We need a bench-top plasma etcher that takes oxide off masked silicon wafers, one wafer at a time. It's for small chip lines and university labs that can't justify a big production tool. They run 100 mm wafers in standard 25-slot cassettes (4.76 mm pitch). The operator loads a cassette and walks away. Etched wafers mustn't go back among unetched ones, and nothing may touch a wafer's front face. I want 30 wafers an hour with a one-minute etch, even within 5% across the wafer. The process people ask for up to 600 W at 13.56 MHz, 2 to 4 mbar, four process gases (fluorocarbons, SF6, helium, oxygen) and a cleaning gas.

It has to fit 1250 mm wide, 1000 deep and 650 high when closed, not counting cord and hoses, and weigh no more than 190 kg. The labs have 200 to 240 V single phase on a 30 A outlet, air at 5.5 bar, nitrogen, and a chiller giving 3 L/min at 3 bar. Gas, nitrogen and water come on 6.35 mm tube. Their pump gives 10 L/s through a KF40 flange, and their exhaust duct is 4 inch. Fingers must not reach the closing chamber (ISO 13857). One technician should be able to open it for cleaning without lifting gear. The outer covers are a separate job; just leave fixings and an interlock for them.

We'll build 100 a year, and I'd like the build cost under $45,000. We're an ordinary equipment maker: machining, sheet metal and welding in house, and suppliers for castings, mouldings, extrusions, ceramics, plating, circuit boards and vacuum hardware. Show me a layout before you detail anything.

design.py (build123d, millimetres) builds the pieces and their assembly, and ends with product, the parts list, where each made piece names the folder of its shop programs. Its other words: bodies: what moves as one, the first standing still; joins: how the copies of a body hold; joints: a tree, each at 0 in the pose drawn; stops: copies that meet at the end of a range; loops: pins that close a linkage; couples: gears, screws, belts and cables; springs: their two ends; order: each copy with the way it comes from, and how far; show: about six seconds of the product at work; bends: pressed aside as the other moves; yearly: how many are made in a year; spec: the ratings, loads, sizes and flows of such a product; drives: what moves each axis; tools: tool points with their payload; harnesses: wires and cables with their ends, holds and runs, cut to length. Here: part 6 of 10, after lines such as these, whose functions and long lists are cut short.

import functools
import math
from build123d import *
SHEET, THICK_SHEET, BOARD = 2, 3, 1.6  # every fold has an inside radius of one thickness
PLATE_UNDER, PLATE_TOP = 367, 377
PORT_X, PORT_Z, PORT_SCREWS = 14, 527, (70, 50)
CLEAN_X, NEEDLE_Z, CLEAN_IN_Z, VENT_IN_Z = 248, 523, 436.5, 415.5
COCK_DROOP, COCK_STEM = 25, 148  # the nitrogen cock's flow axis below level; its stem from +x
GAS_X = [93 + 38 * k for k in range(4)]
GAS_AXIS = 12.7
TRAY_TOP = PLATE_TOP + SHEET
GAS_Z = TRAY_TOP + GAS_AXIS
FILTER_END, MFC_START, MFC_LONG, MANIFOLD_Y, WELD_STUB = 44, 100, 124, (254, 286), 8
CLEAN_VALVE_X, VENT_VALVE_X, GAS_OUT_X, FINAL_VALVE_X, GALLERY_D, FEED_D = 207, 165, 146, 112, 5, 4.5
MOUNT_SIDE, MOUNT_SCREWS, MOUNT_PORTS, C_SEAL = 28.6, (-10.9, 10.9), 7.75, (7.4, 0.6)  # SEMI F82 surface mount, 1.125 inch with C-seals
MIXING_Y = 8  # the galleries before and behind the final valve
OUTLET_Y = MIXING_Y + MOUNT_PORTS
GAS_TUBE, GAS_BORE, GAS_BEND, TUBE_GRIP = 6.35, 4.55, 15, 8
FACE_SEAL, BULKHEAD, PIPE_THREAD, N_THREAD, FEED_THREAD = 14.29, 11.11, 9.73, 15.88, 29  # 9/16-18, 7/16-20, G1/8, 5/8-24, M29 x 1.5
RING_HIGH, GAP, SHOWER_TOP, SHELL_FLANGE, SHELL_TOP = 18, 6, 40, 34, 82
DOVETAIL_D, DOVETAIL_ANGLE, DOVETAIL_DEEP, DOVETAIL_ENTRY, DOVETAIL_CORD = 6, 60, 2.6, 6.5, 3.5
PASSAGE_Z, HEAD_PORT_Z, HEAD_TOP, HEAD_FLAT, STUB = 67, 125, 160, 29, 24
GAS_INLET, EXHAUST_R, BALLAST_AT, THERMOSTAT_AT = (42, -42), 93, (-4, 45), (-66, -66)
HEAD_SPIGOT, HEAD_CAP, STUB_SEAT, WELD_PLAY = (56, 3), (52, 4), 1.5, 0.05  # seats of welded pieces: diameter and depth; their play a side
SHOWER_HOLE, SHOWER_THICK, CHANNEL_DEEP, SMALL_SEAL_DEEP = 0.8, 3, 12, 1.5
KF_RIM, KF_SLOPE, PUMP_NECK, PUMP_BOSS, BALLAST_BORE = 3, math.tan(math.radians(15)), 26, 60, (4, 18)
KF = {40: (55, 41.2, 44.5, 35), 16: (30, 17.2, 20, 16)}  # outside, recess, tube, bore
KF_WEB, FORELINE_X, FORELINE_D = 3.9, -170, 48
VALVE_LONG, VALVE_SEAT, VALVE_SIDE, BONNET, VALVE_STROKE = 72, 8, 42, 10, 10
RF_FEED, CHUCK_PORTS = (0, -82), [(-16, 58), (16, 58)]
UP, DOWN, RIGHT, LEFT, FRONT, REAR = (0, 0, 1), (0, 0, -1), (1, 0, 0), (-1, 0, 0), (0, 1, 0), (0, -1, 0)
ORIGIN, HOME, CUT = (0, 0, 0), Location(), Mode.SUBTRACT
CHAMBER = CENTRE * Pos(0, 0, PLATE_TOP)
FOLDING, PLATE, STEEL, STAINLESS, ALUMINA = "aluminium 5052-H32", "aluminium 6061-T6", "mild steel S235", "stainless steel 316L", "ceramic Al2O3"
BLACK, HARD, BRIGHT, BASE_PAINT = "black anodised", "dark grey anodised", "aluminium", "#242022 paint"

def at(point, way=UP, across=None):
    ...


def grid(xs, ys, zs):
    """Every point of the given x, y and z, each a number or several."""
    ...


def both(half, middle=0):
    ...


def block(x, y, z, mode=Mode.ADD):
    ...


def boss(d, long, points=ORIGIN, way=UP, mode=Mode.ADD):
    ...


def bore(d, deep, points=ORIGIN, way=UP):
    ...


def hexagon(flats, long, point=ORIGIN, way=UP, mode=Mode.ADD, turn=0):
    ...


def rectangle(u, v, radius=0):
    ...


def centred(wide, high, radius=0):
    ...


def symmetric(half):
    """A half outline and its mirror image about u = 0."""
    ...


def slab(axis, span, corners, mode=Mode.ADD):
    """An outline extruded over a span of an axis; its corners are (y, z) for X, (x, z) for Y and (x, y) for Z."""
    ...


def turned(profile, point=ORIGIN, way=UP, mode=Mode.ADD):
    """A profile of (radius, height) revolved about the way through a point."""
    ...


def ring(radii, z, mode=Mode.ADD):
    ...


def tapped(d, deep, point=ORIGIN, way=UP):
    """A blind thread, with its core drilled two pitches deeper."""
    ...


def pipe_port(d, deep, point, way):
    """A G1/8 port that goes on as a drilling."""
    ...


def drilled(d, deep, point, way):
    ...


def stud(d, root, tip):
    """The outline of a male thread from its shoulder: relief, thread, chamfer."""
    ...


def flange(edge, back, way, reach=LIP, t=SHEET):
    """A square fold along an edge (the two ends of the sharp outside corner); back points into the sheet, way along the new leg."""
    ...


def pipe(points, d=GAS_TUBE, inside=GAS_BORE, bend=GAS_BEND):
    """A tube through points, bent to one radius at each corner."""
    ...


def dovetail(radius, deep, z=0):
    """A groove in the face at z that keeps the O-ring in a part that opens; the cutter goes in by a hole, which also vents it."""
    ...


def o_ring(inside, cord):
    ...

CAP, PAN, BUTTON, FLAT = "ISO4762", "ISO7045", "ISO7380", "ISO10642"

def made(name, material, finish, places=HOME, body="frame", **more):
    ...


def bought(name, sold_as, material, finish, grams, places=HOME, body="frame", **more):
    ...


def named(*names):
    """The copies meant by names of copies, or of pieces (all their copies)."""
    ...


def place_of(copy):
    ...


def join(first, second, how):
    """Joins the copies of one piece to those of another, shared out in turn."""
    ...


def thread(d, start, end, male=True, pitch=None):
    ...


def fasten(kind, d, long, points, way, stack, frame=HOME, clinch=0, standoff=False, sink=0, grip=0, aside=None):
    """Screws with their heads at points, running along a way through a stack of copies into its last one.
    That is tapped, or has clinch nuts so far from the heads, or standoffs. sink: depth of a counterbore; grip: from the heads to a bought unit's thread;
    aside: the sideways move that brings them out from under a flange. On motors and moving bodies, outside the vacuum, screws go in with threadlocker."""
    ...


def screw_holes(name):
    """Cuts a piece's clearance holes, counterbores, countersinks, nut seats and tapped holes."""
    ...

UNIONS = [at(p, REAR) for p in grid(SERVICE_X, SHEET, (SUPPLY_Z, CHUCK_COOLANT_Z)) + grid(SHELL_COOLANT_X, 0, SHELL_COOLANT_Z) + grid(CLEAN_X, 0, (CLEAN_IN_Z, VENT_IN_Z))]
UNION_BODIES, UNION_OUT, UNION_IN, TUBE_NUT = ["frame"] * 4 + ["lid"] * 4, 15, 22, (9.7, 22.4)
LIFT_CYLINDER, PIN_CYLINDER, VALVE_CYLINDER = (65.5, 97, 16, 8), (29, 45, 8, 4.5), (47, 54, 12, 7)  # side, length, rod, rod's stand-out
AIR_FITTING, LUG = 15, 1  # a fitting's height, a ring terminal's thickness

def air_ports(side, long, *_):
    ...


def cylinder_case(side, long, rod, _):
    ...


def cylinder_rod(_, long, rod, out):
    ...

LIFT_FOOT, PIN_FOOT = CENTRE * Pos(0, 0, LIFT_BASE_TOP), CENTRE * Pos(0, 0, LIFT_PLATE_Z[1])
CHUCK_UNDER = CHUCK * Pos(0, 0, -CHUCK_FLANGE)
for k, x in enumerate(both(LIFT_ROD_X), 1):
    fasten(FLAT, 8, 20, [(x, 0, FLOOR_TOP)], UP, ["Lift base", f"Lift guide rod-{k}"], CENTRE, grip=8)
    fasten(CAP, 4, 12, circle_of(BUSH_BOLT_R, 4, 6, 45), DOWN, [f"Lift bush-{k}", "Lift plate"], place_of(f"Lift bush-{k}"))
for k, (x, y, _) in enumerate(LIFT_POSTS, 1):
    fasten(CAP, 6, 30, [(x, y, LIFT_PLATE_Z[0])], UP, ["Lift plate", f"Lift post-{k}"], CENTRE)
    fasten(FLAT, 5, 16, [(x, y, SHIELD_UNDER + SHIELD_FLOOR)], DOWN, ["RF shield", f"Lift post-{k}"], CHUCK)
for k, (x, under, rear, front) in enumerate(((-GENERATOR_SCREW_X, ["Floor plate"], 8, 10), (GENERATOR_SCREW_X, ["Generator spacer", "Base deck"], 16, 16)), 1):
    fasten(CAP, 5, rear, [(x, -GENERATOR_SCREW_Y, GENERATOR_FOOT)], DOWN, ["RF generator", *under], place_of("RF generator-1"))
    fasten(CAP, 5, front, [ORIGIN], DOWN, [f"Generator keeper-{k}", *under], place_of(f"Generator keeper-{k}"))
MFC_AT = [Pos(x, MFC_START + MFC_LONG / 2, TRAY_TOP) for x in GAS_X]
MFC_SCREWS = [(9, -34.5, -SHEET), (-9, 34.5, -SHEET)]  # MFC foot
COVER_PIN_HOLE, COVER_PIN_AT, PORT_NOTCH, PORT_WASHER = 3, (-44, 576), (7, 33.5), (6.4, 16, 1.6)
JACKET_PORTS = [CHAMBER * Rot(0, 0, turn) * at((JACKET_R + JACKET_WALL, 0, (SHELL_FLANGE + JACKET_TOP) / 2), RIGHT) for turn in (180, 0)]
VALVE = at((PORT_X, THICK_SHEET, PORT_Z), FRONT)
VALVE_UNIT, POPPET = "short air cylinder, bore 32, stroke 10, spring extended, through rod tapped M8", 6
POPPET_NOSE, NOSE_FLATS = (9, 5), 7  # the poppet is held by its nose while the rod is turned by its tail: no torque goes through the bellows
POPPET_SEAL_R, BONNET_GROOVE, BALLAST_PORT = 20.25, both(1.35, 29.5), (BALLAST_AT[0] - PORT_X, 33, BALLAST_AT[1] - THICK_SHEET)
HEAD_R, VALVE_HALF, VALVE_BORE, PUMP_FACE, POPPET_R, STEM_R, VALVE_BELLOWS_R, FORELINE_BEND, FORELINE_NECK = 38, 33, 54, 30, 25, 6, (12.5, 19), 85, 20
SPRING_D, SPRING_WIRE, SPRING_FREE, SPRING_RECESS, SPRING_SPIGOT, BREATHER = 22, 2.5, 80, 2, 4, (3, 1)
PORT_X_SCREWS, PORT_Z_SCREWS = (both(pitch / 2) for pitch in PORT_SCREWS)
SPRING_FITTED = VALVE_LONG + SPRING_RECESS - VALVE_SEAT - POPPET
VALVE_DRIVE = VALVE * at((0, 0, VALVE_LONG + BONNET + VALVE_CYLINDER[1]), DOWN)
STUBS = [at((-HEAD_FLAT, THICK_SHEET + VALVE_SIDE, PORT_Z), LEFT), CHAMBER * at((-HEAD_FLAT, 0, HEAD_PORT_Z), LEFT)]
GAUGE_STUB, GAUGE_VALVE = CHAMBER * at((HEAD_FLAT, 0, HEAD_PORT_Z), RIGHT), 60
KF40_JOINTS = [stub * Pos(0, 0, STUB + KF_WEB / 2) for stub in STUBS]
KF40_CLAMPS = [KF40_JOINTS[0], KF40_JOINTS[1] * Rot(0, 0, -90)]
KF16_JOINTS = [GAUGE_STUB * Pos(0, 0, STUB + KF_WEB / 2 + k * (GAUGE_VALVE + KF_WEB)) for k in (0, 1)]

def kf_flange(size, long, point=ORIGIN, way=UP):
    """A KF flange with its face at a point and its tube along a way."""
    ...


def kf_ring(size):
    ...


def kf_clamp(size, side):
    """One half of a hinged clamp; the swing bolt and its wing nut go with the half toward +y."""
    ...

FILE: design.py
@made("KF40 stub", PLATE, BRIGHT, STUBS, "lid")
def make_kf40_stub():
    with BuildPart() as piece:
        kf_flange(40, STUB + STUB_SEAT, (0, 0, STUB), DOWN)
    return piece.part


@made("KF16 stub", PLATE, BRIGHT, GAUGE_STUB, "lid")
def make_kf16_stub():
    with BuildPart() as piece:
        kf_flange(16, STUB + STUB_SEAT, (0, 0, STUB), DOWN)
    return piece.part


@bought("Foreline", "corrugated stainless vacuum hose with KF40 flanges, thin wall, 580 long, least bend radius 60", STAINLESS, "stainless", 480, body="lid")
def make_foreline():
    """It takes up the scatter of the two welded ports; the envelope of its corrugations"""
    with BuildPart() as piece:
        for joint in KF40_JOINTS:
            kf_flange(40, FORELINE_NECK, (joint * Pos(0, 0, KF_WEB / 2)).position, LEFT)
        start, end = ((joint * Pos(0, 0, KF_WEB / 2 + FORELINE_NECK)).position for joint in KF40_JOINTS)
        pipe([start, (FORELINE_X, start.Y, start.Z), (FORELINE_X, end.Y, end.Z), end], FORELINE_D, KF[40][3], FORELINE_BEND)
    return piece.part


@bought("KF40 ring", "KF40 centring ring with its FKM seal", "stainless steel 304", "stainless", 11, KF40_JOINTS, "lid")
def make_kf40_ring():
    with BuildPart() as piece:
        kf_ring(40)
    return piece.part


@bought("KF40 clamp", "two-part wing nut clamp for KF40", "aluminium", BRIGHT, 47, KF40_CLAMPS, "lid")
def make_kf40_clamp():
    with BuildPart() as piece:
        kf_clamp(40, 1)
    return piece.part


@bought("KF40 clamp jaw", "two-part wing nut clamp for KF40", "aluminium", BRIGHT, 33, KF40_CLAMPS, "lid")
def make_kf40_clamp_jaw():
    with BuildPart() as piece:
        kf_clamp(40, -1)
    return piece.part


@bought("KF16 ring", "KF16 centring ring with its FKM seal", "stainless steel 304", "stainless", 5, KF16_JOINTS, "lid")
def make_kf16_ring():
    with BuildPart() as piece:
        kf_ring(16)
    return piece.part


@bought("KF16 clamp", "two-part wing nut clamp for KF16", "aluminium", BRIGHT, 29, KF16_JOINTS, "lid")
def make_kf16_clamp():
    with BuildPart() as piece:
        kf_clamp(16, 1)
    return piece.part


@bought("KF16 clamp jaw", "two-part wing nut clamp for KF16", "aluminium", BRIGHT, 16, KF16_JOINTS, "lid")
def make_kf16_clamp_jaw():
    with BuildPart() as piece:
        kf_clamp(16, -1)
    return piece.part


@bought("Gauge valve", "in-line solenoid vacuum valve KF16, normally closed, 24 V 5 W", "stainless steel 304", "stainless", 380, KF16_JOINTS[0] * Pos(0, 0, KF_WEB / 2), "lid")
def make_gauge_valve():
    with BuildPart() as piece:
        kf_flange(16, 20)
        kf_flange(16, 20, (0, 0, GAUGE_VALVE), DOWN)
        block(both(15), both(15), (16, GAUGE_VALVE - 16))
        boss(26, 45, (15, 0, GAUGE_VALVE / 2), RIGHT)
        bore(KF[16][3], GAUGE_VALVE)
    return piece.part


@bought("Capacitance gauge", "capacitance gauge KF16, 10 mbar", "stainless steel 304", "grey paint", 337, KF16_JOINTS[1] * Pos(0, 0, KF_WEB / 2), "lid")
def make_capacitance_gauge():
    with BuildPart() as piece:
        kf_flange(16, 30)
        turned([(0, 30), (27.5, 30, 3), (27.5, 109, 3), (0, 109)])
        block(both(15.5), both(6), (109, 115))
    return piece.part


@made("Valve body", PLATE, BRIGHT, VALVE, "lid")
def make_valve_body():
    """Its KF40 flange is the pump port."""
    with BuildPart() as piece:
        slab("Z", (0, VALVE_LONG), rectangle(both(PORT_X + HEAD_FLAT), both(VALVE_HALF), 3))
        boss(PUMP_BOSS, THICK_SHEET + 1, way=DOWN)
        kf_flange(40, PUMP_NECK, (0, 0, -PUMP_FACE))
        bore(KF[40][3], VALVE_SEAT + 5, (0, 0, -5))
        bore(VALVE_BORE, VALVE_LONG, (0, 0, VALVE_SEAT))
        bore(KF[40][3], 50, (0, 0, VALVE_SIDE), LEFT)
        bore(KF[40][2] + 2 * WELD_PLAY, STUB_SEAT, (-PORT_X - HEAD_FLAT, 0, VALVE_SIDE), RIGHT)
        pipe_port(*BALLAST_BORE, BALLAST_PORT, REAR)  # nitrogen ballast, on the chamber's side of the seat
        screw_holes("Valve body")
    return piece.part


@made("Valve poppet", STAINLESS, "stainless", VALVE * Pos(0, 0, VALVE_SEAT), "poppet", threads=[thread(8, 59.5, 69)])
def make_valve_poppet():
    with BuildPart() as piece:
        stem = VALVE_LONG + BONNET - VALVE_CYLINDER[3] - VALVE_STROKE - VALVE_SEAT
        spigot = [(SPRING_D / 2 - SPRING_WIRE - 0.25, z) for z in (POPPET, POPPET + SPRING_SPIGOT)]
        turned([(0, 0), (POPPET_R, 0), (POPPET_R, POPPET), *spigot, (STEM_R, POPPET + SPRING_SPIGOT), (STEM_R, stem), *stud(8, stem, stem + 12)])
        boss(*POPPET_NOSE, way=DOWN)
        for side in (1, -1):
            block(both(POPPET_NOSE[0]), (side * NOSE_FLATS / 2, side * POPPET_NOSE[0]), (-POPPET_NOSE[1], -0.5), CUT)
        dovetail(POPPET_SEAL_R, DOVETAIL_DEEP)
    return piece.part


@bought("Poppet seal", "ORING 37x3.5", "rubber FKM", "black rubber", 2.2, VALVE * Pos(0, 0, VALVE_SEAT + DOVETAIL_DEEP - DOVETAIL_CORD / 2), "poppet")
def make_poppet_seal():
    with BuildPart() as piece:
        o_ring(37, DOVETAIL_CORD)
    return piece.part


@made("Valve bellows", STAINLESS, "stainless", VALVE * Pos(0, 0, VALVE_SEAT + POPPET), "lid")
def make_valve_bellows():
    with BuildPart() as piece:
        ring(VALVE_BELLOWS_R, (0, VALVE_LONG - VALVE_SEAT - POPPET))  # the envelope of its welded diaphragms
    return piece.part


@made("Valve spring", "stainless steel 304", "stainless", VALVE * Pos(0, 0, VALVE_SEAT + POPPET), "lid")
def make_valve_spring():
    """92 N shut, 138 N open. With the air in the bellows (80 N) it holds the seat against a vented pump (130 N)."""
    with BuildPart() as piece:
        ring((SPRING_D / 2 - SPRING_WIRE, SPRING_D / 2), (0, SPRING_FITTED))  # the envelope of its coils
    return piece.part


@made("Valve bonnet", STAINLESS, "stainless", VALVE * Pos(0, 0, VALVE_LONG), "lid")
def make_valve_bonnet():
    with BuildPart() as piece:
        slab("Z", (0, BONNET), rectangle(both(PORT_X + HEAD_FLAT), both(VALVE_HALF), 3))
        bore(2 * STEM_R + 1, BONNET)
        bore(SPRING_D + 0.5, SPRING_RECESS)
        block(both(BREATHER[0] / 2), (0, VALVE_HALF), (BONNET - BREATHER[1], BONNET), CUT)  # the bellows breathes under the cylinder
        ring(BONNET_GROOVE, (0, SMALL_SEAL_DEEP), CUT)
        screw_holes("Valve bonnet")
    return piece.part


@bought("Bonnet seal", "ORING 57x2", "rubber FKM", "black rubber", 1, VALVE * Pos(0, 0, VALVE_LONG + 0.75), "lid")
def make_bonnet_seal():
    with BuildPart() as piece:
        o_ring(57, 2)
    return piece.part


@bought("Valve cylinder", VALVE_UNIT, "aluminium", BRIGHT, 261, VALVE_DRIVE, "lid", threads=air_ports(*VALVE_CYLINDER))
def make_valve_cylinder():
    with BuildPart() as piece:
        cylinder_case(*VALVE_CYLINDER)
        bore(VALVE_CYLINDER[2] + 0.2, VALVE_CYLINDER[1])
        screw_holes("Valve cylinder")
    return piece.part


@bought("Valve cylinder rod", VALVE_UNIT, "stainless steel", "stainless", 64, VALVE_DRIVE * Pos(0, 0, VALVE_STROKE), "poppet", threads=[thread(8, 61, 47, False)])
def make_valve_cylinder_rod():
    with BuildPart() as piece:
        cylinder_rod(*VALVE_CYLINDER)
        bore(8, 14, (0, 0, 47))
        boss(VALVE_CYLINDER[2], 30, (0, 0, -18))  # the tail, 10 across its flats
        for side in (1, -1):
            block((side * 5, side * 7), both(6), (-18, -12), CUT)
    return piece.part


def in_ports(frame, cylinder):
    return [frame * at(tuple(port["from"]), REAR) for port in air_ports(*cylinder)]


def push_in(d, flats):
    turned([(1, -4), (d / 2, -4), (d / 2, 0), (flats / 2 - 0.5, 0), (flats / 2 - 0.5, AIR_FITTING, 0.8), (1, AIR_FITTING)])
    hexagon(flats, 6)
    bore(2, 6)


@bought("Air fitting", "push-in throttle fitting G1/8 for 6 hose", "brass", "nickel", 12, in_ports(LIFT_FOOT, LIFT_CYLINDER) + in_ports(VALVE_DRIVE, VALVE_CYLINDER)[1:], ["frame", "frame", "lid"], threads=[thread(PIPE_THREAD, 0, -4)])
def make_air_fitting():
    with BuildPart() as piece:
        push_in(PIPE_THREAD, 13)
    return piece.part


@bought("Small air fitting", "push-in throttle fitting M5 for 4 hose", "brass", "nickel", 5, in_ports(PIN_FOOT, PIN_CYLINDER), "electrode", threads=[thread(5, 0, -4)])
def make_small_air_fitting():
    with BuildPart() as piece:
        push_in(5, 9)
    return piece.part


@bought("Port washer", "plain washer 6.4 x 16 x 1.6", "stainless steel 304", "stainless", 2, [VALVE * at(p, DOWN) for p in grid(PORT_X_SCREWS, PORT_Z_SCREWS, -THICK_SHEET)], "lid")
def make_port_washer():
    with BuildPart() as piece:
        inside, outside, thick = PORT_WASHER
        ring((inside / 2, outside / 2), (0, thick))
    return piece.part


fasten(PAN, 6, 16, grid(PORT_X_SCREWS, PORT_Z_SCREWS, -THICK_SHEET - PORT_WASHER[2]), UP, [*named("Port washer"), "Upper rear panel", "Valve body"], VALVE)
fasten(CAP, 5, 16, grid(PORT_X_SCREWS, PORT_Z_SCREWS, VALVE_LONG + BONNET), DOWN, ["Valve bonnet", "Valve body"], VALVE)
fasten(CAP, 4, 55, grid(both(16.25), both(16.25), 4), UP, ["Valve cylinder", "Valve bonnet"], VALVE_DRIVE, sink=4)
for first, second in (("Exhaust head", "Chamber shell"), ("KF40 stub-1", "Valve body"), ("KF40 stub-2", "Exhaust head"), ("KF16 stub", "Exhaust head")):
    join(first, second, "weld")  # TIG on the vacuum side, leak tested
join("Head cap", "Exhaust head", "weld")
join("Valve bellows", "Valve bonnet", "weld")
for clamp, flanges in (("KF40 clamp", ("KF40 stub", "Foreline")), ("KF16 clamp-1", ("KF16 stub", "Gauge valve")), ("KF16 clamp-2", ("Gauge valve", "Capacitance gauge"))):
    for side in flanges:
        join(clamp, side, "clamp")
        join(clamp.replace("clamp", "clamp jaw"), side, "clamp")

# ---------------------------------------------------------------- gas module
MFC_END, SEAL_NUT, PURGE_VALVE, CONNECTOR = MFC_START + MFC_LONG, 11, 54, 24
GAS_TOP = TRAY_TOP + 2 * GAS_AXIS
PURGE_END, LINE_START, NEEDLE_END = MANIFOLD_Y[1] + PURGE_VALVE - TUBE_GRIP, UNION_IN - TUBE_GRIP, 32
NEEDLE_PORTS = both(13, NEEDLE_Z)
BALLAST = at((*BALLAST_AT, PORT_Z - VALVE_HALF), RIGHT, REAR)  # under the vacuum valve
NEEDLE_AT = at((CLEAN_X, 0, NEEDLE_Z), REAR)
COCK_WAY = Vector(0, -math.cos(math.radians(COCK_DROOP)), -math.sin(math.radians(COCK_DROOP)))
COCK_LEG, COCK_HALF = 22, 24  # each leg of the stub is straight for 18.7; a compression fitting takes 15.2
COCK_BEND = Vector(CLEAN_X, TUBE_GRIP - UNION_OUT - COCK_LEG, VENT_IN_Z)
COCK_AT = at(COCK_BEND + COCK_WAY * (COCK_LEG + COCK_HALF - TUBE_GRIP), COCK_WAY) * Rot(0, 0, COCK_STEM)
FINAL_AT, FINAL_FOOT, FINAL_HIGH = Pos(FINAL_VALVE_X, MANIFOLD_Y[0] + OUTLET_Y, GAS_TOP), 6, 20
TEE_AT = Pos(219, -118, 36) * Rot(-15, -12, 0)  # it hangs on its two tubes
NEEDLE_UNIT, COCK_UNIT = "panel metering valve for 6.35 tube, packed stem", "shut-off needle cock for 6.35 tube, packed stem"
CONNECTORS = [Pos(GAS_OUT_X, MANIFOLD_Y[0] + OUTLET_Y, GAS_TOP), CHAMBER * Pos(*GAS_INLET, SHELL_TOP)]
MANIFOLD_X = (GAS_X[0] - 16, GAS_X[-1] + 12)
GALLERIES = [(GAS_X[-1] + 3 - MANIFOLD_X[0], (MANIFOLD_X[0], MIXING_Y, 0), RIGHT), (MANIFOLD_X[1] + 3 - FINAL_VALVE_X, (MANIFOLD_X[1], OUTLET_Y, 0), LEFT)]  # depth, mouth, way
WATER_PORTS = [*JACKET_PORTS, *[CHUCK_UNDER * at((*p, 0), DOWN) for p in CHUCK_PORTS]]


def along_y(d, start, end, male=True, z=0):
    return thread(d, (0, start, z), (0, end, z), male)


def solenoid(y):
    """A valve's block and the stem for its coil, across a flow along y."""
    block(both(GAS_AXIS), both(14, y), both(GAS_AXIS))
    boss(12, 32, (0, y, GAS_AXIS))


def screw_in_valve():
    solenoid(22)
    boss(PIPE_THREAD, 6, way=REAR)
    hexagon(14, PURGE_VALVE, way=FRONT)
    bore(GAS_BORE, PURGE_VALVE + 6, (0, -6, 0), FRONT)
    bore(GAS_TUBE, TUBE_GRIP, (0, PURGE_VALVE, 0), REAR)


@made("Gas tray", FOLDING, "#d09a28 anodised", body="lid")
def make_gas_tray():
    with BuildPart() as piece:
        span = (GAS_X[0] - 17, GAS_X[-1] + 14)
        block(span, (-SHEET, MANIFOLD_Y[1] + 4), (PLATE_TOP, TRAY_TOP))
        flange(grid(span, -SHEET, TRAY_TOP), FRONT, DOWN, 8)
        screw_holes("Gas tray")
    return piece.part


@bought("Gas filter", "tee gas filter 0.5 micron, 6.35 tube in, 1/4 face seal male out", STAINLESS, "stainless", 210, [Pos(x, 0, GAS_Z) for x in GAS_X], "lid", threads=[along_y(FACE_SEAL, FILTER_END - 13, FILTER_END)])
def make_gas_filter():
    with BuildPart() as piece:
        block(both(13.3), (-2, 24), both(GAS_AXIS))
        hexagon(22.2, 20, (0, 11, GAS_AXIS + 2))
        turned([(0, 0), (9.5, 0), (9.5, 22), (10.5, 22), (10.5, 25), (8, 25), (8, 30, 1.5), (0, 30)], (0, 11, GAS_AXIS))
        boss(BULKHEAD, 20, (0, -22, 0), FRONT)
        boss(FACE_SEAL, FILTER_END - 24, (0, 24, 0), FRONT)
        bore(GAS_BORE, FILTER_END + 22, (0, -22, 0), FRONT)
        bore(GAS_TUBE, TUBE_GRIP, (0, -22, 0), FRONT)
    return piece.part


@bought("Gas valve", "solenoid gas valve, 1/4 face seal female with gaskets, normally closed, 24 V 4 W", STAINLESS, "stainless", 190, [Pos(x, 0, GAS_Z) for x in GAS_X], "lid", threads=[along_y(FACE_SEAL, FILTER_END - SEAL_NUT, FILTER_END, False), along_y(FACE_SEAL, MFC_START + SEAL_NUT, MFC_START, False)])
def make_gas_valve():
    with BuildPart() as piece:
        solenoid((FILTER_END + MFC_START) / 2)
        boss(9, MFC_START - FILTER_END, (0, FILTER_END, 0), FRONT)
        for y, way in ((FILTER_END - SEAL_NUT, FRONT), (MFC_START + SEAL_NUT, REAR)):
            hexagon(19.05, 20.6, (0, y, 0), way)
            bore(FACE_SEAL, SEAL_NUT, (0, y, 0), way)
        bore(GAS_BORE, MFC_START, way=FRONT)
    return piece.part


@bought("Purge valve", "solenoid gas valve, 6.35 tube to swivel G1/8 with O-ring, normally closed, 24 V 4 W", STAINLESS, "stainless", 160, [Pos(x, MANIFOLD_Y[1], GAS_Z) for x in (CLEAN_VALVE_X, VENT_VALVE_X)], "lid", threads=[along_y(PIPE_THREAD, 0, -6)])
def make_purge_valve():
    with BuildPart() as piece:
        screw_in_valve()
    return piece.part


@bought("Ballast valve", "proportional solenoid valve 5 slm, 6.35 tube to swivel G1/8 with O-ring, normally closed, 24 V 4 W", STAINLESS, "stainless", 160, BALLAST, "lid", threads=[along_y(PIPE_THREAD, 0, -6)])
def make_ballast_valve():
    """On a pump of 10 l/s it sets the chamber between 0.35 and 8 mbar."""
    with BuildPart() as piece:
        screw_in_valve()
    return piece.part


@bought("Final valve", "solenoid gas valve, 1.125 inch surface mount with its two C-seals, normally closed, 24 V 4 W", STAINLESS, "stainless", 105, FINAL_AT, "lid")
def make_final_valve():
    """Shuts the four controllers off from vent gas and room air; it can open only under vacuum."""
    with BuildPart() as piece:
        ports = grid(0, (0, -MOUNT_PORTS), -C_SEAL[1])
        slab("Z", (0, FINAL_FOOT), centred(MOUNT_SIDE, MOUNT_SIDE, 2))
        boss(23, FINAL_HIGH)
        boss(12, 32, (0, 0, FINAL_HIGH))
        boss(C_SEAL[0] - 0.2, C_SEAL[1], ports)
        bore(FEED_D, FINAL_HIGH - 5, ports)
        bore(FEED_D - 0.5, MOUNT_PORTS, (0, 0, FINAL_HIGH / 2), REAR)
        screw_holes("Final valve")
    return piece.part


@bought("Valve coil", "push-on solenoid coil 24 V 4 W", "PA6-GF30", "#d01018 plastic", 70, [Pos(p) for p in grid(GAS_X, (FILTER_END + MFC_START) / 2, GAS_TOP) + grid((CLEAN_VALVE_X, VENT_VALVE_X), MANIFOLD_Y[1] + 22, GAS_TOP)] + [BALLAST * Pos(0, 22, GAS_AXIS), FINAL_AT * Pos(0, 0, FINAL_HIGH)], "lid")
def make_valve_coil():
    with BuildPart() as piece:
        slab("Z", (0, 29), rectangle((-17, 9), both(12), 8))
        bore(12, 29)
    return piece.part


@bought("Flow controller", "thermal mass flow controller 100 sccm, 24 V 3 W, 124 over 1/4 face seals", "stainless steel 316", "grey paint", 736, MFC_AT, "lid", threads=[along_y(FACE_SEAL, s * 62, s * 49, z=GAS_AXIS) for s in (-1, 1)])
def make_flow_controller():
    with BuildPart() as piece:
        block(both(14.25), both(40), (0, 29.4))
        slab("X", both(13.75), symmetric([(39, 29.4), (39, 122, 4)]))
        block(both(6.25), both(15.5), (122, 128))
        boss(FACE_SEAL, MFC_LONG, (0, -MFC_LONG / 2, GAS_AXIS), FRONT)
        bore(GAS_BORE, MFC_LONG, (0, -MFC_LONG / 2, GAS_AXIS), FRONT)
        screw_holes("Flow controller")
    return piece.part


@bought("Seal gland", "face seal gland 1/4 with gasket, 22 long, for butt welding", STAINLESS, "stainless", 8, [at((x, MFC_END, GAS_Z), FRONT) for x in GAS_X], "lid")
def make_seal_gland():
    with BuildPart() as piece:
        long = MANIFOLD_Y[0] - WELD_STUB - MFC_END
        turned([(GAS_BORE / 2, 0), (6.3, 0), (6.3, 4.8), (4.45, 4.8), (4.45, 12), (GAS_TUBE / 2, 12), (GAS_TUBE / 2, long), (GAS_BORE / 2, long)])
    return piece.part


@bought("Seal nut", "face seal female nut 1/4", STAINLESS, "stainless", 25, [at((x, MFC_END - SEAL_NUT, GAS_Z), FRONT) for x in GAS_X], "lid", threads=[thread(FACE_SEAL, 0, SEAL_NUT, False)])
def make_seal_nut():
    with BuildPart() as piece:
        hexagon(19.05, 20.6)
        bore(FACE_SEAL, SEAL_NUT + 4.8)
        bore(9.1, 20.6)
    return piece.part


@made("Gas manifold", STAINLESS, "stainless", Pos(0, MANIFOLD_Y[0], GAS_Z), "lid")
def make_gas_manifold():
    """The gases mix in one gallery and pass the final valve to the other, which vent and cleaning gas enter. Its stubs match the glands' tubes."""
    with BuildPart() as piece:
        deep, seats = MANIFOLD_Y[1] - MANIFOLD_Y[0], grid(FINAL_VALVE_X, (MIXING_Y, OUTLET_Y), GAS_AXIS)
        block(MANIFOLD_X, (0, deep), both(GAS_AXIS))
        boss(GAS_TUBE, WELD_STUB, grid(GAS_X, 0, 0), REAR)
        for gallery in GALLERIES:
            drilled(GALLERY_D, *gallery)
        bore(FEED_D, WELD_STUB + MIXING_Y, grid(GAS_X, -WELD_STUB, 0), FRONT)
        bore(FEED_D, GAS_AXIS, seats, DOWN)
        bore(*C_SEAL, seats, DOWN)
        tapped(PIPE_THREAD, 7.5, (GAS_OUT_X, OUTLET_Y, GAS_AXIS), DOWN)  # G1/8; the drill's point opens the gallery
        for x in (CLEAN_VALVE_X, VENT_VALVE_X):
            pipe_port(FEED_D, deep - OUTLET_Y, (x, deep, 0), REAR)
        screw_holes("Gas manifold")
    return piece.part


@made("Manifold plug", STAINLESS, "stainless", [place_of("Gas manifold-1") * at(mouth, way) for _, mouth, way in GALLERIES], "lid")
def make_manifold_plug():
    with BuildPart() as piece:
        turned([(0, -1.5), (4, -1.5), (4, 0), (2.45, 0), (2.45, 6), (0, 6)])
    return piece.part


@bought("Tube connector", "compression connector, 6.35 tube to G1/8 with O-ring", STAINLESS, "stainless", 24, CONNECTORS, "lid", threads=[thread(PIPE_THREAD, 0, -6)])
def make_tube_connector():
    with BuildPart() as piece:
        boss(PIPE_THREAD, CONNECTOR, (0, 0, -6))
        hexagon(14, 6)
        hexagon(14, 13, (0, 0, CONNECTOR - 13))
        bore(GAS_BORE, CONNECTOR, (0, 0, -6))
        bore(GAS_TUBE, TUBE_GRIP, (0, 0, CONNECTOR), DOWN)
    return piece.part


@bought("Water connector", "push-in connector, 6.35 PFA tube to R1/8 with thread sealant, 10 bar at 100 C", "PVDF", "white plastic", 5, WATER_PORTS, ["lid"] * 2 + ["electrode"] * 2, threads=[thread(PIPE_THREAD, 0, -6)])
def make_water_connector():
    """Its hose goes in without a spanner, for which the shield leaves no room; being plastic, it brings no RF out."""
    with BuildPart() as piece:
        turned([(0, -6), (PIPE_THREAD / 2, -6), (PIPE_THREAD / 2, 0), (6, 0), (6, CONNECTOR - 3), (4.5, CONNECTOR - 3), (4.5, CONNECTOR - 1.5), (6, CONNECTOR - 1.5), (6, CONNECTOR), (0, CONNECTOR)])
        hexagon(14, 6)
        bore(GAS_BORE, CONNECTOR, (0, 0, -6))
        bore(GAS_TUBE, TUBE_GRIP, (0, 0, CONNECTOR), DOWN)
    return piece.part


@bought("Water throttle", "needle throttle set by screwdriver, with lock nut, 6.35 tube stub to 6.35 tube", STAINLESS, "stainless", 65, UNIONS[5], "lid")
def make_water_throttle():
    """On the shell's outlet: it leaves the electrode's circuit, with the longer hoses and the flow switch, its half of the water."""
    with BuildPart() as piece:
        root, tip = UNION_OUT - TUBE_GRIP, 60
        boss(GAS_TUBE, tip - root, (0, 0, root))
        block(both(8), both(8), (26, 44))
        boss(BULKHEAD, tip - 30, (0, 0, 30))
        hexagon(14, 11, (0, 0, tip - 11))
        boss(10, 20, (0, 0, 35), FRONT)
        hexagon(14, 5, (0, 8, 35), FRONT)
        block(both(6), (18.5, 21), both(0.6, 35), CUT)
        bore(GAS_BORE, tip - root, (0, 0, root))
        bore(GAS_TUBE, TUBE_GRIP, (0, 0, tip), DOWN)
    return piece.part


@made("Process gas line", STAINLESS, "stainless", body="lid")
def make_process_gas_line():
    with BuildPart() as piece:
        start, end = ((place * Pos(0, 0, CONNECTOR - TUBE_GRIP)).position for place in CONNECTORS[:2])
        pipe([start, (start.X, start.Y, end.Z + 40), (end.X, end.Y, end.Z + 40), end])
    return piece.part


@made("Cleaning inlet line", STAINLESS, "stainless", body="lid")
def make_cleaning_inlet_line():
    with BuildPart() as piece:
        pipe([(CLEAN_X, LINE_START, CLEAN_IN_Z), (CLEAN_X, 70, CLEAN_IN_Z), (CLEAN_X, 70, NEEDLE_PORTS[0]), (CLEAN_X, NEEDLE_END, NEEDLE_PORTS[0])])
    return piece.part


@made("Cleaning gas line", STAINLESS, "stainless", body="lid")
def make_cleaning_gas_line():
    with BuildPart() as piece:
        pipe([(CLEAN_X, NEEDLE_END, NEEDLE_PORTS[1]), (CLEAN_X, PURGE_END + 38, NEEDLE_PORTS[1]), (CLEAN_VALVE_X, PURGE_END + 38, GAS_Z), (CLEAN_VALVE_X, PURGE_END, GAS_Z)])
    return piece.part


@made("Vent line", STAINLESS, "stainless", body="lid")
def make_vent_line():
    with BuildPart() as piece:
        pipe([(CLEAN_X, LINE_START, VENT_IN_Z), (CLEAN_X, PURGE_END + 60, VENT_IN_Z), (VENT_VALVE_X, PURGE_END + 60, GAS_Z), (VENT_VALVE_X, PURGE_END, GAS_Z)])
    return piece.part

@bought("Needle valve", NEEDLE_UNIT, STAINLESS, "stainless", 160, NEEDLE_AT, "lid", threads=[thread(BULKHEAD, -THICK_SHEET, 24)])
def make_needle_valve():
    with BuildPart() as piece:
        block(both(8), both(22), (-NEEDLE_END - TUBE_GRIP, -THICK_SHEET))
        boss(BULKHEAD, 24 + THICK_SHEET, (0, 0, -THICK_SHEET))
        bore(5.1, 24)
        bore(GAS_TUBE, TUBE_GRIP, grid(0, both(13), -NEEDLE_END - TUBE_GRIP))
        bore(3, 18, grid(0, both(13), -NEEDLE_END))
        bore(2, 26, (0, -13, -17), FRONT)
    return piece.part


@bought("Needle valve knob", NEEDLE_UNIT, "aluminium", "#d8d8d8 anodised", 25, NEEDLE_AT, "needle")
def make_needle_valve_knob():
    with BuildPart() as piece:
        turned([(0, 0), (2.5, 0), (2.5, 24.5), (8, 24.5), (8, 52), (12.7, 52), (12.7, 66, 1.5), (0, 66)])
        block(both(0.6), both(7), (64.5, 66), CUT)
    return piece.part


@bought("Needle valve nut", "panel nut 7/16-20", STAINLESS, "stainless", 5, NEEDLE_AT, "lid", threads=[thread(BULKHEAD, 0, 5, False)])
def make_needle_valve_nut():
    with BuildPart() as piece:
        hexagon(17, 5, turn=30)
        bore(BULKHEAD, 5)
    return piece.part


@made("Cock stub", STAINLESS, "stainless", body="lid")
def make_cock_stub():
    with BuildPart() as piece:
        pipe([(CLEAN_X, TUBE_GRIP - UNION_OUT, VENT_IN_Z), COCK_BEND, (COCK_AT * Pos(0, 0, TUBE_GRIP - COCK_HALF)).position])
    return piece.part


@bought("Nitrogen cock", COCK_UNIT, STAINLESS, "stainless", 110, COCK_AT, "lid")
def make_nitrogen_cock():
    with BuildPart() as piece:
        block((-13, 12), both(8), both(10))
        boss(BULKHEAD, 2 * COCK_HALF, (0, 0, -COCK_HALF))
        for way in (UP, DOWN):
            hexagon(14, 11, (0, 0, way[2] * (COCK_HALF - 11)), way)
        hexagon(14, 14, (12, 0, 0), RIGHT)
        bore(GAS_BORE, 2 * COCK_HALF, (0, 0, -COCK_HALF))
        bore(GAS_TUBE, TUBE_GRIP, grid(0, 0, (-COCK_HALF, COCK_HALF - TUBE_GRIP)))
        bore(5.1, 20, (6, 0, 0), RIGHT)
    return piece.part


@bought("Nitrogen cock knob", COCK_UNIT, "PA6", "#7fbf8c plastic", 15, COCK_AT * at((6, 0, 0), RIGHT), "cock")
def make_nitrogen_cock_knob():
    with BuildPart() as piece:
        turned([(0, 0), (2.5, 0), (2.5, 22), (9, 22), (10, 37), (17.5, 38), (17.5, 46, 2), (0, 46)])
    return piece.part


@bought("Nitrogen tee", "compression union tee for 6.35 tube", STAINLESS, "stainless", 55, TEE_AT)
def make_nitrogen_tee():
    with BuildPart() as piece:
        block(both(7), both(6), both(6))
        for way in (LEFT, RIGHT, UP):
            boss(BULKHEAD, 20, way=way)
        hexagon(14, 18, (11, 0, 0), RIGHT)
        hexagon(14, 16, (0, 0, 14))
        bore(GAS_BORE, 50, (-20, 0, 0), RIGHT)
        bore(GAS_BORE - 0.2, 30)
        bore(GAS_TUBE, TUBE_GRIP, (0, 0, 30), DOWN)
    return piece.part


@bought("Nitrogen tube", "semi-rigid polyethylene tube 6.35 x 4.3, 200 long", "HDPE", "white plastic", 3)
def make_nitrogen_tube():
    with BuildPart() as piece:
        union = place_of("Bulkhead union-3")
        pipe([(union * Pos(0, 0, UNION_OUT - TUBE_GRIP)).position, (union * Pos(0, 0, UNION_OUT + 36)).position, (200, -84, 122), (TEE_AT * Pos(0, 0, 45)).position, (TEE_AT * Pos(0, 0, 30 - TUBE_GRIP)).position], inside=4.3, bend=45)
    return piece.part


fasten(PAN, 4, 10, grid((GAS_X[0] + 19, GAS_X[2] + 19), (45, 240), TRAY_TOP), DOWN, ["Gas tray", "Frame plate"])
fasten(CAP, 4, 35, grid((GAS_X[0] - 9, GAS_X[2] + 17), MANIFOLD_Y[1] - 5, GAS_TOP), DOWN, ["Gas manifold", "Gas tray", "Frame plate"])
fasten(CAP, 4, 12, grid(MOUNT_SCREWS, MOUNT_SCREWS, FINAL_FOOT), DOWN, ["Final valve", "Gas manifold"], FINAL_AT)
for controller in named("Flow controller"):
    fasten(PAN, 4, 6, MFC_SCREWS, UP, ["Gas tray", controller], place_of(controller), grip=SHEET)
join("Seal gland", "Gas manifold", "weld")  # orbital butt welds: the head's collets hold gland and stub in line
join("Manifold plug", "Gas manifold", "weld")
